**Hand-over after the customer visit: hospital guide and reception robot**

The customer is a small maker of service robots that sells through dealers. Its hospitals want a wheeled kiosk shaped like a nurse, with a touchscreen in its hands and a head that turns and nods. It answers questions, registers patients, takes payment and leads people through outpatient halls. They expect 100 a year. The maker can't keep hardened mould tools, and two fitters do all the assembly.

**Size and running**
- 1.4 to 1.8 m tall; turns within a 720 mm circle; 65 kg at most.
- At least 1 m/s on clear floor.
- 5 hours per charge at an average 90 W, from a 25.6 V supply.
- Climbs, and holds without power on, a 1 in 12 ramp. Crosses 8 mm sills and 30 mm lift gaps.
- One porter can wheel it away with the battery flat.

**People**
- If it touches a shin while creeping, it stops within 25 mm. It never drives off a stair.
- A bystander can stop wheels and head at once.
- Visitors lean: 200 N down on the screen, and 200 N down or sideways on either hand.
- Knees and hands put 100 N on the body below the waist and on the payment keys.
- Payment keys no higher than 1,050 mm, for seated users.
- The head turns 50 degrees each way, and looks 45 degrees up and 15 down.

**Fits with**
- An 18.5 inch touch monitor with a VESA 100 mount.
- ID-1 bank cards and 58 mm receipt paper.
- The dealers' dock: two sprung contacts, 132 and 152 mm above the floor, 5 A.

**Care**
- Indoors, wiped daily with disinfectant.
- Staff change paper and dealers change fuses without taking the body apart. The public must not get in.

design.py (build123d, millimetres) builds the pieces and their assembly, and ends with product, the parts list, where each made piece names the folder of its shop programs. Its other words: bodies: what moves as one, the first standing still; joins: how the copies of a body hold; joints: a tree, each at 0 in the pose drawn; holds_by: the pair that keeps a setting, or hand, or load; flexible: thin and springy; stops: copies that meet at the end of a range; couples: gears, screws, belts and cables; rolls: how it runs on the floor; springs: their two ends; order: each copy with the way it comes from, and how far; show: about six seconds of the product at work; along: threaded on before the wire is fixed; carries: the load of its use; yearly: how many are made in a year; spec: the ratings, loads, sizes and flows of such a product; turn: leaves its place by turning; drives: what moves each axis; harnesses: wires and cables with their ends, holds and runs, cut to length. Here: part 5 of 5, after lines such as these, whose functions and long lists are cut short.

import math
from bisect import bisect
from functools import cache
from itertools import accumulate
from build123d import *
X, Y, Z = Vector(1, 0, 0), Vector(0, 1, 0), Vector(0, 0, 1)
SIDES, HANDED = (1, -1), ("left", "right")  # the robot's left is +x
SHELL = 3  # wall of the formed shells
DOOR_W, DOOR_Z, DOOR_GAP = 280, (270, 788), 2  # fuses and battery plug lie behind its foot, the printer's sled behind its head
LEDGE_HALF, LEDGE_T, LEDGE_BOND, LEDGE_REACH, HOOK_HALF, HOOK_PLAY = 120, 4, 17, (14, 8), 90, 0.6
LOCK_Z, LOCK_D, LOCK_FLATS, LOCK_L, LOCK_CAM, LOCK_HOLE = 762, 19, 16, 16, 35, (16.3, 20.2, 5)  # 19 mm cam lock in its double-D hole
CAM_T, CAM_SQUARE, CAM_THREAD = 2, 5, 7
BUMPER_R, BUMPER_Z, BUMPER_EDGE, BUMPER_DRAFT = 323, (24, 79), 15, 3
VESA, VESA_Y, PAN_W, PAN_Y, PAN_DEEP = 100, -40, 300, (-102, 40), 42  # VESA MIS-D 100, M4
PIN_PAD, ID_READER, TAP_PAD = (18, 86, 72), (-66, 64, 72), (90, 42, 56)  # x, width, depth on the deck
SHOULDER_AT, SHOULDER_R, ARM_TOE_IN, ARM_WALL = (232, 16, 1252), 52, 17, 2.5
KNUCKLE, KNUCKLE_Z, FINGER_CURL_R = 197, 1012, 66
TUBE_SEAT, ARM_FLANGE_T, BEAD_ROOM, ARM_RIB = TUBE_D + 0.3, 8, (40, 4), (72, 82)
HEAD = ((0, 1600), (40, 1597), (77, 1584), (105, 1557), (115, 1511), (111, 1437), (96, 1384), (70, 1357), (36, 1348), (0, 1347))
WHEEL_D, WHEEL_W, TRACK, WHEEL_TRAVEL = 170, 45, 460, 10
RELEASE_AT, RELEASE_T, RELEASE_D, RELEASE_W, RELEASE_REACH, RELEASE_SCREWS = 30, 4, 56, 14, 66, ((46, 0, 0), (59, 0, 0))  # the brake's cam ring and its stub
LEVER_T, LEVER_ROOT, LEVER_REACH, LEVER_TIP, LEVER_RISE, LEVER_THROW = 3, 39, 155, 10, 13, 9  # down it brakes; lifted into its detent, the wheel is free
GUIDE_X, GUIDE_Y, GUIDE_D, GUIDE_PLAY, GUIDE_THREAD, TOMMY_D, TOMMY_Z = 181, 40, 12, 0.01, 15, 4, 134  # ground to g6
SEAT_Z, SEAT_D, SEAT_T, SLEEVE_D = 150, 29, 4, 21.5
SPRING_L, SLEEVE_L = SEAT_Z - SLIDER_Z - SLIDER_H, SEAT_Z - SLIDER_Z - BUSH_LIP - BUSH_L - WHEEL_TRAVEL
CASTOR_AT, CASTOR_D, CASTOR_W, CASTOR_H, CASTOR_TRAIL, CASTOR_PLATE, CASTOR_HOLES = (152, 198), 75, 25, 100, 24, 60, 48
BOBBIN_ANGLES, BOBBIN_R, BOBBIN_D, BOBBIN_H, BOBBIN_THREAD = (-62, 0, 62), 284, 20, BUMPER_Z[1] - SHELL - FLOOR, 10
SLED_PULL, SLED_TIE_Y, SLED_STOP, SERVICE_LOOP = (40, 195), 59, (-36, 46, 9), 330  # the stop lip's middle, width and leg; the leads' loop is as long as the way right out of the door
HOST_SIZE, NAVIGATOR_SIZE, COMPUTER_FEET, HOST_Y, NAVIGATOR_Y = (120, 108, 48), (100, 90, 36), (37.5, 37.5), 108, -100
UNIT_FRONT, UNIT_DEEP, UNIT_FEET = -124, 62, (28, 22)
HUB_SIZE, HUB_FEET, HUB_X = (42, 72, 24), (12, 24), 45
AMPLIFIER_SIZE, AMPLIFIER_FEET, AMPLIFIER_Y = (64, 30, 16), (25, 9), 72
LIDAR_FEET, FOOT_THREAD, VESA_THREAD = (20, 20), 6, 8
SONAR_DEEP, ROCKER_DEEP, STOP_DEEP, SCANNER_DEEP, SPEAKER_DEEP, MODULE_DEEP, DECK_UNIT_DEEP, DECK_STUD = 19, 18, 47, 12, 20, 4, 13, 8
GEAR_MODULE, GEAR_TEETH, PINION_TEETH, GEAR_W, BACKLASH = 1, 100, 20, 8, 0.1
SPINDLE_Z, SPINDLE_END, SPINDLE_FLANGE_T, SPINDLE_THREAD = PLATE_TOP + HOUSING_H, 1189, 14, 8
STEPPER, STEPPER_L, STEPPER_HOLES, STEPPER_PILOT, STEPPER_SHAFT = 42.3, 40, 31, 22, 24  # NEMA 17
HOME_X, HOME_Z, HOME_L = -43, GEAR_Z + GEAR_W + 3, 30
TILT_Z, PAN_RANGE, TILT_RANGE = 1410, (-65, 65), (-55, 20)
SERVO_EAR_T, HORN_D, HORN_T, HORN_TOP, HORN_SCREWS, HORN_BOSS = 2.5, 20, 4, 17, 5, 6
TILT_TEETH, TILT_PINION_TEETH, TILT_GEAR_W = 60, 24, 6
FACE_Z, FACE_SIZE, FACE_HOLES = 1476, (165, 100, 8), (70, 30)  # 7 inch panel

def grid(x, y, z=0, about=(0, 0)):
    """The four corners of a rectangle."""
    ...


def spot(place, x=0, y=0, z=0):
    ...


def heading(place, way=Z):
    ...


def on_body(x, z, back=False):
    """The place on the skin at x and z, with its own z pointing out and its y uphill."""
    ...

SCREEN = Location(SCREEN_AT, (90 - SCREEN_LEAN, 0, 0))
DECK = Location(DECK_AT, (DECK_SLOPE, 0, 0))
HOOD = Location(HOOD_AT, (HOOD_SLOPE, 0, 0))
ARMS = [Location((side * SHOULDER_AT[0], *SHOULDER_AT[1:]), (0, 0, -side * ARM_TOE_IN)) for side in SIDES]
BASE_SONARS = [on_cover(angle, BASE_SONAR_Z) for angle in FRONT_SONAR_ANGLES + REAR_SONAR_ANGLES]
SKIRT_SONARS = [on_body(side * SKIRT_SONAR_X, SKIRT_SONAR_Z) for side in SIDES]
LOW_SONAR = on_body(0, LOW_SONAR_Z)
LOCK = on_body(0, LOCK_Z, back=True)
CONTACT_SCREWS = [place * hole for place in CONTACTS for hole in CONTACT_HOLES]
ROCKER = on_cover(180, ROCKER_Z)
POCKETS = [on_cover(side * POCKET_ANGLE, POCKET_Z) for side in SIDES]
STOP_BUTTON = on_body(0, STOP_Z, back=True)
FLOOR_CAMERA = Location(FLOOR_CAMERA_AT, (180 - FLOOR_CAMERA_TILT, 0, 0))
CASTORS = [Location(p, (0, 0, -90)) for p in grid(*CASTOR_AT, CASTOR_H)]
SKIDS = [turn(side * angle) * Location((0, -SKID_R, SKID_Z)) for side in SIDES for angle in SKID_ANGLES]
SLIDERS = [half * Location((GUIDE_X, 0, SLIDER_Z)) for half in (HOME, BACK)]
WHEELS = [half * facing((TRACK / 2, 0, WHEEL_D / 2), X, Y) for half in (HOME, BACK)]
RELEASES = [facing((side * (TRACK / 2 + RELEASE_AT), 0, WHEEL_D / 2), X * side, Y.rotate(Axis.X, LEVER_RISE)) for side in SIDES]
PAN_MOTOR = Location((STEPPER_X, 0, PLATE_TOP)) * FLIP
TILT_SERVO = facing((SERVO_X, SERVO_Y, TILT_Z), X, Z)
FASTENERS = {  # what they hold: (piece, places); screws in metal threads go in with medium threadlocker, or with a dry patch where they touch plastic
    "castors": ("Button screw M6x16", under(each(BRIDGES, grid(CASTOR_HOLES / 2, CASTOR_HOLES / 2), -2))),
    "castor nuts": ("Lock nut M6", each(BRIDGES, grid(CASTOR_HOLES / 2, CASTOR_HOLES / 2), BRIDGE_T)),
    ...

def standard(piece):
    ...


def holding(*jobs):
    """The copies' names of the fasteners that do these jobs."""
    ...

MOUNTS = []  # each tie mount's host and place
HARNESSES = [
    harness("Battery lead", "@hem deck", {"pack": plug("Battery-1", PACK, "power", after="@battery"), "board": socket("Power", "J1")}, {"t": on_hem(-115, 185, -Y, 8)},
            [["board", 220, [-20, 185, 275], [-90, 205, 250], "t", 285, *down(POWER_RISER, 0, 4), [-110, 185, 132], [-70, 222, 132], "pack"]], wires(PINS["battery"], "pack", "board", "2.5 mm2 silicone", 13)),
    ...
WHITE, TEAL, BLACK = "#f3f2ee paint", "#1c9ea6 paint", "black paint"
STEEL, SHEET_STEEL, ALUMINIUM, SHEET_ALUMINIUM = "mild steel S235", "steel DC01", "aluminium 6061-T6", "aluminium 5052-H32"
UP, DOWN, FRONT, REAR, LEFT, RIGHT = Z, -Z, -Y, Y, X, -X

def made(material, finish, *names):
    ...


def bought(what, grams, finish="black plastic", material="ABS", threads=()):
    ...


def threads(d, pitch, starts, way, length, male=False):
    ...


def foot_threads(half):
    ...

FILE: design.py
def numbered(piece, *numbers):
    return [f"{piece}-{k}" for k in numbers]


def every(piece, count):
    return numbered(piece, *range(1, count + 1))


def joined(how, host, *others):
    return [[other, host, how] for other in others]


def put(names, way=None, travel=None):
    step = {"put": [names] if isinstance(names, str) else names}
    return step if way is None else {**step, "from": way, "travel": travel}


def put_by(names, *moves):
    return {**put(names), "path": list(moves)}


def fasten(job, travel=20, *via):
    """The steps that drive a job's fasteners in, one step for each direction; via brings them in from the side."""
    ways = {}
    for name, place in zip(holding(job), FASTENERS[job][1]):
        ways.setdefault(tuple(round(v, 5) + 0.0 for v in heading(place)), []).append(name)
    return [put_by(names, Vector(way) * travel, *via) if via else put(names, way, travel) for way, names in ways.items()]


def fit_switches(*numbers):
    """The steps for some of the bumper's switches, with their screws and nuts."""
    screws, nuts = ([name for k in numbers for name in holding(job)[2 * k - 2:2 * k]] for job in ("bumper switches", "switch nuts"))
    return [put(numbered("Bumper switch", *numbers), UP, 140), put(screws, UP, 140), put(nuts, DOWN, 40)]


def stick(*hosts, travel=20, via=()):
    """The steps that stick the tie mounts to these copies."""
    return [put_by(f"Tie mount-{k}", heading(place) * travel, *via) for k, (host, place) in enumerate(MOUNTS, 1) if host in hosts]


def group(name, way, travel, *steps, lift=0):
    return [{"group": name, "steps": list(steps)}, put_by("@" + name, UP * lift, way * travel) if lift else put("@" + name, way, travel)]


HUB_MOTOR = ("brushless hub servo motor 24 V 150 W, 170 x 45 solid tyre, 5 N m, 12 N m peak, Hall sensors, 1024-line encoder "
             "and spring-applied brake 4 N m with latching hand release")
CASTOR = "apparatus castor, swivel, top plate 60 x 60, 75 x 25 rubber, 100 high, 75 kg"
MONITOR = "open-frame touch monitor 18.5 inch, 12 V 20 W, VESA 100, with USB hub"
STOP = "emergency stop LA38-02ZS, 40 mushroom, twist release, 2 NC, for a 3 mm panel"
STEPPER_MOTOR = "stepper motor 17HS4401, NEMA 17, 0.42 N m, 1.5 A, with socket"
BUS_SERVO = "serial bus servo, standard size, 6 V, 0.6 N m, 2 N m stall, steel gears, magnetic encoder, current limit, with round aluminium horn"
FLANGED_BEARING, CAM_LOCK = "flanged ball bearing F688-2RS, 8 x 16 x 5", "quarter-turn key lock for a 3 mm panel, barrel 19 x 16, cam 35"
FOUR, FRONT_POSTS, REAR_POSTS = range(1, 5), numbered("Frame post", 2, 4), numbered("Frame post", 1, 3)

product = {
    "name": "Hospital guide and reception robot",
    "yearly": 100,
    "pieces": {
        **made("ABS", WHITE, "Base cover", "Rear base cover", "Skirt front", "Skirt back", "Service door", "Torso front", "Torso back", "Screen rim", "Screen back", "Head back",
               "Left arm inner", "Left arm outer", "Right arm inner", "Right arm outer"),
        **made("ABS", TEAL, "Bumper half"),
        **made("PETG", "white plastic", "Hem rib", "Waist rib", "Hip rib", "Chest rib"),
        **made("ABS", "white plastic", "Skirt lap strip", "Torso lap strip", "Left shoulder block", "Right shoulder block", "Arm rib"),
        **made("PA12", WHITE, "Console", "Console tray", "Speaker cover", "Face frame", "Left hand", "Right hand", "Neck collar", "Lever cover"),
        **made("PA12", TEAL, "Slot panel"),
        **made("PA12", "white plastic", "Lower door ledge", "Upper door ledge", "Door hook", "Cover lap", "Head rib", "Left lever pocket", "Right lever pocket"),
        **made("PC", "#131517 plastic", "Visor"),  # smoked: the eyes shine through it
        **made("acrylic", "#33332f plastic", "Privacy hood"),  # smoked
        **made(STEEL, BLACK, "Chassis plate", "Castor bridge"),
        **made(STEEL, "light grey paint", "Foot plate", "Frame post", "Frame tie", "Shelf rail", "Front bar", "Rear bar", "Cable bar", "Screen bracket", "Shoulder plate", "Shoulder gusset",
               "Arm flange", "Left arm tube", "Right arm tube"),
        **made(STEEL, "red paint", "Brake lever"),
        **made(STEEL, "zinc steel", "Axle cap", "Neck yoke"),
        **made(SHEET_STEEL, "zinc steel", "Battery tray"),
        **made("steel C45", "ground steel", "Guide post"),
        **made("spring steel", "blackened steel", "Wheel spring"),
        **made(ALUMINIUM, "aluminium", "Slider", "Spring seat", "Pillar", "Neck housing", "Neck spindle", "Trunnion", "Tilt gear"),
        **made(ALUMINIUM, "black anodised aluminium", "Base deck", "Gap spacer"),
        **made(SHEET_ALUMINIUM, "black anodised aluminium", "Hem deck"),
        **made(SHEET_ALUMINIUM, "aluminium", "Computer shelf", "Printer shelf", "Printer sled", "Chest shelf", "Head cradle"),
        **made("brass C260", "nickel", "Charging contact"),
        **made("brass C360", "brass", "Pan pinion", "Tilt pinion", "Contact bush"),
        **made("acetal (POM)", "white plastic", "Pan gear"),
        **made("acetal (POM)", "black plastic", "Riser sleeve", "Skid"),
        **made("rubber NR", "black rubber", "Stop ring"),
        **made("foam", "black foam", "Battery pad"),
        **made("FR4", "green", "Power board", "Control board", "Neck board"),
        "Castor plate": bought(CASTOR, 86, "zinc steel", "zinc steel"),
        "Castor fork": bought(CASTOR, 130, "zinc steel", "zinc steel"),
        "Castor wheel": bought(CASTOR, 85, "grey", "rubber"),
        "Slider bush": bought("linear ball bush 12 x 21 x 57, long, 657 N", 80, "steel", "steel"),
        "Post circlip": {**bought("external circlip DIN 471 12 x 1", 0.5, "blackened steel", "spring steel"), "flexible": True},
        "Hub motor axle": bought(HUB_MOTOR, 1850, "steel", "steel"),
        "Hub motor rotor": bought(HUB_MOTOR, 1050, BLACK, "aluminium"),
        "Hub motor tyre": bought(HUB_MOTOR, 420, "black rubber", "rubber"),
        "Hub motor release": bought(HUB_MOTOR, 85, "zinc steel", "steel", threads(4, 0.7, RELEASE_SCREWS, Z, RELEASE_T)),
        "Battery": bought("LiFePO4 battery pack 25.6 V 20 Ah 512 Wh, with protection board, thermistor and XT60 socket", 5400),
        "Wheel driver": bought("two-channel hub servo driver 24 V, 15 A each, two monitored brake outputs, wired enable input, CAN", 420, "black anodised aluminium", "aluminium"),
        "Converter": bought("DC-DC converter 24 V to 12 V 8 A, current limited", 280, "aluminium", "aluminium"),
        "Printer regulator": bought("buck-boost DC-DC converter 18 to 36 V in, 24 V 2.5 A out, current limited", 130, "aluminium", "aluminium"),
        "Stair sensor": bought("infrared distance sensor 5 V, NPN output, on from 20 to 80 mm", 4),
        "Bumper switch": bought("microswitch, V3 size, with a spring-steel leaf of 65 mm, 5 A", 8),
        "Bumper bobbin": bought("rubber buffer mount 20 x 40 M6, 40 Shore A, stud 10 mm and tapped hole", 24, "black rubber", "rubber",
                                threads(6, 1, [(0, 0, 0)], -Z, BOBBIN_THREAD, True) + threads(6, 1, [(0, 0, BOBBIN_H)], -Z, BOBBIN_THREAD)),
        "Sonar pair": bought("ultrasonic range sensor 5 V, RS485, two 16 mm transducers in rubber sleeves", 22, "dark grey plastic"),
        "Single sonar": bought("ultrasonic range sensor 5 V, RS485, one 16 mm transducer in a rubber sleeve", 12),
        "Lidar": bought("360 degree lidar 5 V 2 W, 70 x 34, USB", 170, threads=foot_threads(LIDAR_FEET)),
        "Power switch": bought("snap-in main switch KCD1-105, round rocker, 10 A", 5, material="PA6"),
        "Tie mount": bought("self-adhesive cable tie mount 19 x 19", 1, "white plastic", "PA6"),
        "Grommet": bought("rubber grommet 20 x 15 x 3", 2, "black rubber", "rubber"),
        "Host computer": bought("fanless x86 computer 12 V 30 W, with Wi-Fi", 800, "dark grey paint", "aluminium", foot_threads(COMPUTER_FEET)),
        "Navigation computer": bought("navigation computer 12 V 10 W, with inertial sensor", 350, "aluminium", "aluminium", foot_threads(COMPUTER_FEET)),
        "Fan": bought("axial fan 80 x 80 x 25, 12 V 2 W, 64 m3/h", 80),
        "Receipt printer": bought("kiosk receipt printer 58 mm, 24 V, USB, with cutter", 450, "grey plastic", threads=foot_threads(UNIT_FEET)),
        "Card reader": bought("insertion card reader for ID-1 cards, 5 V, USB", 160, threads=foot_threads(UNIT_FEET)),
        "USB hub": bought("powered USB hub, 7 ports, 12 V", 180, BLACK, "steel", foot_threads(HUB_FEET)),
        "Amplifier": bought("USB sound card with 2 x 3 W amplifier", 40, threads=foot_threads(AMPLIFIER_FEET)),
        **{name: bought(what, grams, finish, material, threads(3, 0.5, [(side * (unit[1] / 2 - 5), 0, 0) for side in SIDES], -Z, DECK_STUD, True))
           for name, what, grams, finish, material, unit in (("PIN pad", "encrypting PIN pad, 16 keys, USB", 260, "stainless steel", "stainless steel 304", PIN_PAD),
                                                             ("ID reader", "contactless ID card reader, USB", 70, "#a4abb2 plastic", "ABS", ID_READER))},
        "Code scanner": bought("2D code scanner module, USB", 15),
        "Floor camera": bought("time-of-flight depth camera module, 70 x 60 degrees, 0.2 to 2.5 m, 5 V, USB", 10),
        "Door lock": bought(CAM_LOCK, 24, "chrome", "zinc steel", threads(LOCK_D, 1, [(0, 0, 0)], -Z, LOCK_L, True) + threads(4, 0.7, [(0, 0, -LOCK_L - CAM_T)], Z, CAM_THREAD)),
        "Door lock nut": bought(CAM_LOCK, 3, "zinc steel", "zinc steel", threads(LOCK_D, 1, [(0, 0, -SHELL - 0.05)], -Z, 3)),
        "Door lock cam": bought(CAM_LOCK, 12, "zinc steel", "zinc steel"),
        "Thumb screw": bought("knurled thumb screw DIN 464 M4 x 8", 8, "zinc steel", "zinc steel", threads(4, 0.7, [(0, 0, 0)], -Z, 8, True)),
        "Microphone array": bought("three-microphone array module, USB", 6),
        "Camera": bought("camera module 2 MP, USB", 8),
        "Speaker": bought("stereo speaker box 124 x 36, 2 x 4 ohm 3 W", 90),
        "Touch monitor": bought(MONITOR, 2000, BLACK, "steel", threads(4, 0.7, grid(VESA / 2, VESA / 2, -PAN_DEEP, (0, VESA_Y)), Z, VESA_THREAD)),
        "Monitor panel": bought(MONITOR, 1100, "#7fa3cf plastic", "glass"),
        "Face display": bought("LCD module 7 inch, USB-C, 5 V 3 W", 210, threads=foot_threads(FACE_HOLES)),
        "Stop button body": bought(STOP, 14, material="PA6", threads=threads(22, 1.5, [(0, 0, -13)], Z, 12.5, True)),
        "Stop button head": bought(STOP, 14, "red plastic", "PA6"),
        "Stop button nut": bought(STOP, 4, "grey plastic", "PA6", threads(22, 1.5, [(0, 0, 0)], Z, 6)),
        "Stop button contacts": bought(STOP, 28, "grey plastic", "PA6"),
        "Neck bearing inner ring": {"bought": "BEARING 6805"},
        "Neck bearing outer ring": {"bought": "BEARING 6805"},
        "Circlip": {**bought("external circlip DIN 471 25 x 1.2", 2, "blackened steel", "spring steel"), "flexible": True},
        "Pan motor": bought(STEPPER_MOTOR, 275, BLACK, "steel", threads(3, 0.5, grid(STEPPER_HOLES / 2, STEPPER_HOLES / 2), -Z, 4.5)),
        "Pan motor shaft": bought(STEPPER_MOTOR, 5, "ground steel", "stainless steel 303"),
        "Home sensor": bought("inductive proximity sensor M8 x 1, flush, 2 mm, 5 to 30 V, NPN", 12, "nickel", "brass", threads(8, 1, [(0, 0, 0)], Z, HOME_L, True)),
        "Tilt bearing inner ring": bought(FLANGED_BEARING, 1.5, "steel", "steel"),
        "Tilt bearing outer ring": bought(FLANGED_BEARING, 3, "steel", "steel"),
        "Tilt servo": bought(BUS_SERVO, 68, "black anodised aluminium", "aluminium"),
        "Tilt servo horn": bought(BUS_SERVO, 4, "aluminium", "aluminium", threads(3, 0.5, grid(HORN_SCREWS, HORN_SCREWS, HORN_TOP), -Z, HORN_T)),
        **{piece: {"bought": standard(piece)} for piece, _ in FASTENERS.values()},
    },

    "bodies": {
        "body": ["Chassis plate-1"],  # with the bumper's halves, which float on their bobbins, the fan's rotor, the switches' levers and the locked door
        **{f"{hand} slider": [f"Slider-{k}", f"Axle cap-{k}", f"Hub motor axle-{k}", *numbered("Slider bush", 2 * k - 1, 2 * k), *holding(f"{hand} axle")]
           for k, hand in enumerate(HANDED, 1)},
        **{f"{hand} wheel": [f"Hub motor rotor-{k}", f"Hub motor tyre-{k}"] for k, hand in enumerate(HANDED, 1)},
        **{f"{hand} lever": [f"Hub motor release-{k}", f"Brake lever-{k}", *holding(f"{hand} lever")] for k, hand in enumerate(HANDED, 1)},
        **{f"castor fork {k}": [f"Castor fork-{k}"] for k in FOUR},
        **{f"castor wheel {k}": [f"Castor wheel-{k}"] for k in FOUR},
        "neck": ["Neck spindle-1", *every("Neck bearing inner ring", 2), "Pan gear-1", "Circlip-1", "Neck collar-1", "Neck yoke-1",
                 "Tilt servo-1", *every("Tilt bearing outer ring", 2), *holding("gear", "home target", "yoke", "servo")],
        "pan rotor": ["Pan motor shaft-1", "Pan pinion-1", *holding("pinion")],
        "tilt rotor": ["Tilt servo horn-1", "Tilt pinion-1", *holding("tilt pinion")],
        "head": ["Head cradle-1", *every("Trunnion", 2), *every("Tilt bearing inner ring", 2), "Tilt gear-1", "Face display-1", "Face frame-1", "Visor-1", "Head back-1", "Head rib-1",
                 *holding("cheek nuts", "tilt gear", "trunnion", "face display", "face frame", "head nuts", "head back")],
        "stop button": ["Stop button head-1"],
    },
    "joins": [
        *joined("weld", "Chassis plate-1", *every("Castor bridge", 4)),  # all welds are MIG fillets
        *joined("weld", "Foot plate-1", *every("Frame post", 4)),
        *joined("weld", "Shoulder plate-1", *every("Frame post", 4), *every("Shoulder gusset", 4)),
        *[join for k in FOUR for join in joined("weld", f"Frame tie-{k}", *numbered("Frame post", *((1, 2) if k < 3 else (3, 4))))],
        *[join for post in FRONT_POSTS for join in joined("weld", post, *numbered("Shelf rail", 1, 2, 3), *every("Front bar", 3), "Screen bracket-1")],
        *[join for post in REAR_POSTS for join in joined("weld", post, *numbered("Shelf rail", 4, 5, 6), *every("Rear bar", 2), "Cable bar-1")],
        *[[f"Slider bush-{k + 1}", f"Slider-{k // 2 + 1}", "glue"] for k in range(4)],  # retaining compound
        *[join for job, host in (("power standoffs", "Hem deck-1"), ("control standoffs", "Hem deck-1"), ("neck standoffs", "Chest shelf-1"), ("hem nuts", "Hem deck-1"),
                                 ("fan nuts", "Computer shelf-1"), ("head nuts", "Head cradle-1"),
                                 ("hem inserts", "Hem rib-1"), ("waist inserts", "Waist rib-1"), ("chest inserts", "Chest rib-1"),
                                 ("console inserts", "Console-1"), ("tray inserts", "Console tray-1"),
                                 ("sled nut", "Printer shelf-1"), ("cheek nuts", "Head cradle-1"))
          for join in joined("press", host, *holding(job))],  # nuts and standoffs clinch themselves in, and the knurled inserts are melted in
        *[[insert, f"Cover lap-{k}", "press"] for k, insert in enumerate(holding("lap inserts"), 1)],
        *[[insert, f"{('Left', 'Right')[k // 2]} lever pocket-1", "press"] for k, insert in enumerate(holding("lever inserts"))],
        *joined("glue", "Base deck-1", *every("Battery pad", 4)),
        *joined("glue", "Base cover-1", *every("Sonar pair", 3), *every("Cover lap", 2)),  # sonars are bedded in silicone
        *joined("glue", "Rear base cover-1", *numbered("Sonar pair", 4, 5), "Left lever pocket-1", "Right lever pocket-1"),
        *joined("snap", "Rear base cover-1", "Power switch-1"),
        *joined("snap", "Stop button body-1", "Stop button contacts-1"),
        *joined("glue", "Skirt front-1", "Sonar pair-6", "Sonar pair-7", "Single sonar-1"),
        *joined("glue", "Skirt front-1", "Hem rib-1", "Waist rib-1", *every("Skirt lap strip", 2), "Slot panel-1"),  # shells are bonded with methacrylate
        *joined("glue", "Skirt back-1", "Hem rib-2", "Waist rib-2", "Lower door ledge-1", "Upper door ledge-1"),
        *joined("glue", "Service door-1", "Door hook-1"),
        *joined("glue", "Torso front-1", "Chest rib-1", *every("Torso lap strip", 2)),
        *joined("glue", "Torso back-1", "Chest rib-2", "Hip rib-1"),
        *joined("glue", "Console-1", "Privacy hood-1", "Console tray-1", "Speaker cover-1"),
        *joined("glue", "Screen rim-1", "Touch monitor-1", "Camera-1", "Microphone array-2"),  # acrylic foam tape
        *[join for k, hand in enumerate(("Left", "Right"), 1) for join in (
            *joined("weld", f"Arm flange-{k}", f"{hand} arm tube-1"), *joined("glue", f"{hand} arm inner-1", f"{hand} arm outer-1"),
            *(join for host in ("tube", "inner", "outer") for join in joined("glue", f"{hand} arm {host}-1", f"{hand} shoulder block-1", f"Arm rib-{k}", f"{hand} hand-1")))],
        *joined("press", "Neck housing-1", "Neck bearing outer ring-1"),
        *joined("press", "Neck spindle-1", "Neck bearing inner ring-2"),
        *joined("press", "Neck yoke-1", *every("Tilt bearing outer ring", 2)),
        *joined("glue", "Face frame-1", "Visor-1"),
        *joined("glue", "Head back-1", "Head rib-1"),
        *[[f"Tie mount-{k}", host, "glue"] for k, (host, _) in enumerate(MOUNTS, 1)],  # their own adhesive pads
    ],
    "joints": [
        *[{"name": f"{hand} suspension", "type": "slide", "on": "body", "moves": f"{hand} slider", "at": spot(slider, 0, GUIDE_Y), "axis": UP, "range": [-WHEEL_TRAVEL, WHEEL_TRAVEL]}
          for hand, slider in zip(HANDED, SLIDERS)],  # below 0 the wheel follows a dip in the floor
        *[{"name": f"{hand} wheel", "type": "hinge", "on": f"{hand} slider", "moves": f"{hand} wheel", "at": wheel.position, "axis": LEFT} for hand, wheel in zip(HANDED, WHEELS)],
        *[{"name": f"{hand} brake release", "type": "hinge", "on": f"{hand} slider", "moves": f"{hand} lever", "at": RELEASES[k - 1].position, "axis": LEFT, "range": [0, LEVER_THROW],
           "holds_by": [f"Hub motor release-{k}", f"Hub motor axle-{k}"]} for k, hand in enumerate(HANDED, 1)],
        *[{"name": f"castor swivel {k}", "type": "hinge", "on": "body", "moves": f"castor fork {k}", "at": castor.position, "axis": UP} for k, castor in enumerate(CASTORS, 1)],
        *[{"name": f"castor wheel {k}", "type": "hinge", "on": f"castor fork {k}", "moves": f"castor wheel {k}", "at": spot(castor, -CASTOR_TRAIL, 0, CASTOR_D / 2 - CASTOR_H), "axis": LEFT}
          for k, castor in enumerate(CASTORS, 1)],
        {"name": "head pan", "type": "hinge", "on": "body", "moves": "neck", "at": [0, 0, SPINDLE_Z], "axis": UP, "range": PAN_RANGE},
        {"name": "pan rotor", "type": "hinge", "on": "body", "moves": "pan rotor", "at": PAN_MOTOR.position, "axis": UP},
        {"name": "head tilt", "type": "hinge", "on": "neck", "moves": "head", "at": [0, 0, TILT_Z], "axis": LEFT, "range": TILT_RANGE},
        {"name": "tilt rotor", "type": "hinge", "on": "neck", "moves": "tilt rotor", "at": TILT_SERVO.position, "axis": LEFT},
        {"name": "stop button", "type": "slide", "on": "body", "moves": "stop button", "at": STOP_BUTTON.position, "axis": -heading(STOP_BUTTON), "range": [0, 5]},
    ],
    "stops": [
        {"joint": "left suspension", "at": -WHEEL_TRAVEL, "between": ["Slider-1", "Stop ring-1"]},
        {"joint": "left suspension", "at": WHEEL_TRAVEL, "between": ["Slider bush-1", "Spring seat-1"]},
        {"joint": "right suspension", "at": -WHEEL_TRAVEL, "between": ["Slider-2", "Stop ring-3"]},
        {"joint": "right suspension", "at": WHEEL_TRAVEL, "between": ["Slider bush-4", "Spring seat-3"]},
        *[{"joint": f"{hand} brake release", "at": end, "between": [f"Hub motor release-{k}", f"Hub motor axle-{k}"]} for k, hand in enumerate(HANDED, 1) for end in (0, LEVER_THROW)],
        *[{"joint": "head tilt", "at": end, "between": ["Head cradle-1", "Neck yoke-1"]} for end in TILT_RANGE],
    ],
    "springs": [{"copy": f"Wheel spring-{k + 1}", "from": [f"{HANDED[k // 2]} slider", p - Z * SPRING_L], "to": ["body", p]} for k, p in enumerate(grid(GUIDE_X, GUIDE_Y, SEAT_Z))],
    "couples": [{"follows": "pan rotor", "drive": "head pan", "ratio": -GEAR_TEETH / PINION_TEETH, "between": ["Pan pinion-1", "Pan gear-1"]},
                {"follows": "tilt rotor", "drive": "head tilt", "ratio": -TILT_TEETH / TILT_PINION_TEETH, "between": ["Tilt pinion-1", "Tilt gear-1"]}],
    "drives": [
        *[{"joint": f"{hand} wheel", "by": [f"Hub motor axle-{k}", f"Hub motor rotor-{k}"], "rated": 5, "peak": 12, "speed": 810, "brake": True} for k, hand in enumerate(HANDED, 1)],  # 1.2 m/s
        {"joint": "head pan", "by": ["Pan motor-1", "Pan motor shaft-1"], "rated": 1, "peak": 1.3, "speed": 60},  # 0.28 N m at the driver's 1 A, through 5 to 1
        {"joint": "head tilt", "by": ["Tilt servo-1", "Tilt servo horn-1"], "rated": 1.2, "peak": 3, "speed": 45},  # 0.55 N m, and 1.35 at its current limit, through 2.5 to 1; a harder push turns it back to a stop
    ],
    "rolls": {"along": FRONT, "wheels": [*[[f"{hand} wheel", f"Hub motor tyre-{k}"] for k, hand in enumerate(HANDED, 1)], *[[f"castor wheel {k}", f"Castor wheel-{k}"] for k in FOUR]]},
    "harnesses": HARNESSES,
    "order": [
        put("Chassis plate-1"), put(every("Castor bridge", 4), UP, 50), *stick("Chassis plate-1", *every("Castor bridge", 4), travel=90),
        *[put([f"Castor plate-{k}", f"Castor fork-{k}", f"Castor wheel-{k}"], DOWN, 110) for k in FOUR], *fasten("castors", 110), *fasten("castor nuts"),
        put(every("Skid", len(SKIDS)), DOWN, 40), *fasten("skids", 40), *fit_switches(2, 3, 4, 5, 7, 8),
        *[step for k, hand in enumerate(HANDED, 1) for step in group(
            f"{hand} drive", UP, 170, put(f"Slider-{k}"), put(numbered("Slider bush", 2 * k - 1, 2 * k), UP, 60),
            put([f"Hub motor axle-{k}", f"Hub motor rotor-{k}", f"Hub motor tyre-{k}", f"Hub motor release-{k}"], UP, 120), put(f"Axle cap-{k}", UP, 90), *fasten(f"{hand} axle", 95),
            put(f"Brake lever-{k}", heading(RELEASES[k - 1]), 30), *fasten(f"{hand} lever"),
            put(numbered("Guide post", 2 * k - 1, 2 * k), UP, 140), put(numbered("Stop ring", 2 * k - 1, 2 * k), DOWN, 50))], *fasten("guide feet", 50),
        put(every("Wheel spring", 4), UP, 85), put(every("Spring seat", 4), UP, 80), put(every("Post circlip", 4), UP, 30),
        put(["Wheel driver-1", *every("Stair sensor", 8)], UP, 140), *fasten("driver"), *fasten("stair sensors"), *fasten("tray pegs"),
        put(every("Pillar", 8), UP, 140), *fasten("pillars", 30),
        *group("base deck", UP, 40, put("Base deck-1"), put("Lidar-1", UP, 20), *fasten("lidar"), put(every("Battery pad", 4), DOWN, 20), *stick("Base deck-1")),
        *fasten("base deck", 30), *fasten("guide tops", 30), put([*every("Gap spacer", 4), *every("Riser sleeve", 3)], UP, 50),
        *group("hem deck", UP, 60, put("Hem deck-1"), *fasten("hem nuts"), *fasten("control standoffs"), *fasten("power standoffs"), *stick("Hem deck-1", travel=50),
               put(["Grommet-1", "Control board-1", "Power board-1", "Converter-1", "Printer regulator-1"], UP, 60), *fasten("control board"), *fasten("power board"), *fasten("converter")),
        *group("frame", UP, 60, put("Foot plate-1"), put(every("Frame post", 4), UP, 30), put(numbered("Frame tie", 1, 2), LEFT, 60), put(numbered("Frame tie", 3, 4), RIGHT, 60),
               put([*numbered("Shelf rail", 1, 2, 3), *every("Front bar", 3), "Screen bracket-1"], FRONT, 80), put([*numbered("Shelf rail", 4, 5, 6), *every("Rear bar", 2)], REAR, 80),
               put("Cable bar-1", UP, 150), put("Shoulder plate-1", UP, 30), put(every("Shoulder gusset", 4), UP, 60),
               *stick(*FRONT_POSTS, travel=100), *stick("Screen bracket-1", via=[REAR * 180])), *fasten("frame", 80),
        *group("battery", REAR, 420, put("Battery tray-1"), put("Battery-1", UP, 40)), *fasten("battery tray", 20, REAR * 150),
        *fit_switches(1, 6),  # these two and the bobbin between them stand behind the battery
        put(every("Bumper bobbin", 6), UP, 60), *[put_by(f"Bumper half-{k}", way * 330) for k, way in enumerate((FRONT, REAR), 1)], *fasten("bumper"),
        *group("base cover", FRONT, 350, put("Base cover-1"), *[put(f"Sonar pair-{k}", -heading(BASE_SONARS[k - 1]), 20) for k in (1, 2, 3)],
               *[put_by(f"Cover lap-{k}", RIGHT * 10 * side, REAR * 40) for k, side in enumerate(SIDES, 1)], *fasten("lap inserts"), *stick("Base cover-1", via=[DOWN * 100]), lift=12),
        *group("rear cover", REAR, 350, put("Rear base cover-1"), *[put(f"Sonar pair-{k}", -heading(BASE_SONARS[k - 1]), 20) for k in (4, 5)],
               put([*every("Charging contact", 2), "Power switch-1"], heading(ROCKER), 30), *[put(f"Contact bush-{k}", -heading(p), 20) for k, p in enumerate(CONTACT_SCREWS, 1)],
               *[put(f"{hand} lever pocket-1", -heading(place), 30) for hand, place in zip(("Left", "Right"), POCKETS)], *fasten("lever inserts"),
               *fasten("contacts"), *stick("Rear base cover-1", via=[DOWN * 100]), lift=12), *fasten("base cover", 60), *fasten("cover laps"),
        *[put(f"Lever cover-{k}", heading(place), 30) for k, place in enumerate(POCKETS, 1)], *fasten("lever covers"),
        *group("computer shelf", REAR, 250, put("Computer shelf-1"), *fasten("fan nuts"), put(["Host computer-1", "Navigation computer-1"], UP, 110), *fasten("units 1"),
               put("Fan-1", REAR, 20), *fasten("fan", 40), lift=5), *fasten("shelf 1", 95, FRONT * 150),
        *group("printer shelf", FRONT, 230, put("Printer shelf-1"), *fasten("sled nut"), put(["Card reader-1", "USB hub-1"], UP, 20), *fasten("units 2"), *stick("Printer shelf-1"), lift=6),
        *fasten("shelf 2", 60, REAR * 170),
        *group("chest shelf", REAR, 150, put("Chest shelf-1"), *fasten("neck standoffs"), put(["Neck board-1", "Amplifier-1"], UP, 30), *fasten("neck board"), *fasten("units 3"),
               *stick("Chest shelf-1"), lift=5), *fasten("shelf 3"),
        *[step for k, (hand, arm, side) in enumerate(zip(("Left", "Right"), ARMS, SIDES), 1) for step in group(
            f"{hand.lower()} arm", LEFT * side, 100, put(f"{hand} arm tube-1"), put(f"Arm flange-{k}", RIGHT * side, 20),
            put_by(f"{hand} shoulder block-1", LEFT * side * BEAD_ROOM[1], UP * 60), put(f"Arm rib-{k}", heading(arm, -Y), 130),
            put(f"{hand} arm inner-1", heading(arm, RIGHT * side), 100), put(f"{hand} arm outer-1", heading(arm, LEFT * side), 40))], *fasten("arms"),
        put(["Pan motor-1", "Pan motor shaft-1"], UP, 90), *fasten("pan motor", 35, RIGHT * 20, REAR * 110), put("Home sensor-1", UP, 70), *fasten("home sensor", 60),
        {"group": "spindle", "steps": [put("Neck spindle-1"), put(["Neck bearing inner ring-2", "Neck bearing outer ring-2"], DOWN, 110)]},  # a tube presses it home by its inner ring
        *group("neck", UP, 100, put("Neck housing-1"), put(["Neck bearing inner ring-1", "Neck bearing outer ring-1"], DOWN, 20), put("@spindle", UP, 110)), *fasten("neck housing"),
        *group("pan gear", REAR, 180, put("Pan gear-1"), *fasten("home target"), lift=-40), put_by("Circlip-1", DOWN * 20, REAR * 180),
        *fasten("gear", 14, DOWN * 60), put_by("Pan pinion-1", DOWN * 25, LEFT * 70), *fasten("pinion", 12, LEFT * 70), *fasten("pan stop"),
        put("Neck collar-1", UP, 70),
        *group("yoke", UP, 70, put("Neck yoke-1"), *[put([f"Tilt bearing inner ring-{k}", f"Tilt bearing outer ring-{k}"], LEFT * side, 20) for k, side in enumerate(SIDES, 1)]), *fasten("yoke", 100),
        put(["Tilt servo-1", "Tilt servo horn-1"], RIGHT, 120), *fasten("servo", 90), put("Tilt pinion-1", LEFT, 20), *fasten("tilt pinion"),
        {"group": "cradle", "steps": [put("Head cradle-1"), *fasten("head nuts"), *fasten("cheek nuts"), put("Face display-1", FRONT, 30), *fasten("face display")]}, put("@cradle", UP, 100),
        *[put(f"Trunnion-{k}", LEFT * side, 30) for k, side in enumerate(SIDES, 1)], put("Tilt gear-1", LEFT, 30), *fasten("tilt gear"), *fasten("trunnion"),
        *group("skirt front", FRONT, 340, put("Skirt front-1"), put(["Hem rib-1", "Waist rib-1", *every("Skirt lap strip", 2)], REAR, 280), *fasten("hem inserts"), *fasten("waist inserts"),
               *stick("Skirt front-1", via=[REAR * 260]), put("Slot panel-1", FRONT, 60), *[put(name, -heading(p), 30) for name, p in zip(("Sonar pair-6", "Sonar pair-7", "Single sonar-1"), (*SKIRT_SONARS, LOW_SONAR))]),
        *fasten("skirt front", 20, UP * 45, REAR * 500),
        *group("torso front", FRONT, 300, put("Torso front-1"), put(["Chest rib-1", *every("Torso lap strip", 2)], REAR, 120), *fasten("chest inserts")), *fasten("torso front"),
        {"group": "console tray", "steps": [put("Console tray-1"), *fasten("tray inserts"), put(["Code scanner-1", "Microphone array-1"], REAR, 160),
                                            put("Floor camera-1", -heading(FLOOR_CAMERA), 50), *fasten("tray units")]},
        *group("console", FRONT, 150, put("Console-1"), *fasten("console inserts"), put(["PIN pad-1", "ID reader-1"], heading(DECK), 40), *fasten("deck units", 10),
               put("Speaker cover-1", UP, 30), put("Speaker-1", REAR, 160), *fasten("speaker"), put("@console tray", DOWN, 40),
               put("Privacy hood-1", heading(HOOD, -Y), 100)), *fasten("console"),
        *[put(f"{hand} hand-1", heading(arm, -Y), 100) for hand, arm in zip(("Left", "Right"), ARMS)], *fasten("wrists"),
        *group("screen", heading(SCREEN), 100, put("Screen rim-1"), put(["Touch monitor-1", "Monitor panel-1"], heading(SCREEN), 60),
               put(["Camera-1", "Microphone array-2"], -heading(SCREEN), 50), put("Screen back-1", -heading(SCREEN), 50), *fasten("screen back")), *fasten("screen"),
        *group("face", FRONT, 100, put("Face frame-1"), put("Visor-1", FRONT, 30)), *fasten("face frame"),
        *group("head back", REAR, 130, put("Head back-1"), put("Head rib-1", FRONT, 150)), *fasten("head back", 50),
        {"group": "printer", "steps": [put("Printer sled-1"), put("Receipt printer-1", UP, 40), *fasten("printer"), *stick("Printer sled-1")]},
        put_by("@printer", UP * 6, LEFT * SLED_PULL[0], REAR * SLED_PULL[1], UP * 9, REAR * (SERVICE_LOOP - SLED_PULL[1])), put_by("Thumb screw-1", UP * 40, REAR * 120),
        {"group": "door", "steps": [put("Service door-1"), put("Door hook-1", FRONT, 160)]},
        *group("skirt back", REAR, 340, put("Skirt back-1"), put(["Hem rib-2", "Waist rib-2", "Lower door ledge-1", "Upper door ledge-1"], FRONT, 280),
               {**put_by("@door", UP * 14 + FRONT, REAR * 200), "turn": {"at": on_body(0, DOOR_Z[0] + LEDGE_REACH[0], True).position, "axis": RIGHT, "angle": 0.6}},
               put("Door lock-1", heading(LOCK), 30), put("Door lock nut-1", -heading(LOCK), 180), put("Door lock cam-1", -heading(LOCK), 180), *fasten("lock cam", 180)), *fasten("skirt back", 80),
        *group("torso back", REAR, 200, put("Torso back-1"), put(["Chest rib-2", "Hip rib-1"], FRONT, 120), put(["Stop button body-1", "Stop button head-1"], heading(STOP_BUTTON), 30),
               put("Stop button nut-1", -heading(STOP_BUTTON), 120), put("Stop button contacts-1", -heading(STOP_BUTTON), 120)), *fasten("torso back", 70),
    ],
    "show": [
        {"move": {"roll": 450}, "seconds": 1.6},
        {"move": {"head pan": 55}, "seconds": 1},
        {"move": {"head pan": -45, "head tilt": 15}, "seconds": 1.7},
        {"light": True, "seconds": 0.4},
        {"move": {"head pan": 0, "head tilt": -30}, "seconds": 1.1},
        {"move": {"roll": 0, "head tilt": 0}, "seconds": 1.5},
    ],
    "carries": [{"on": ["Touch monitor-1"], "newtons": 200}],  # a visitor leans on the screen
    "spec": {"size": [2 * BUMPER_R, 2 * BUMPER_R, HEAD[0][1]], "grams": 57000,
             "volts": 25.6, "watts": 90, "run_hours": 5, "mates": [["Screen bracket-1", "VESA 100"]],
             "loads": [{"on": f"{hand} hand-1", "newtons": 200, "way": way, "at": spot(arm, 0, -KNUCKLE, KNUCKLE_Z - SHOULDER_AT[2])}  # a visitor leans on one hand, or pulls the other aside
                       for hand, arm, way in zip(("Left", "Right"), ARMS, (DOWN, RIGHT))]},
}
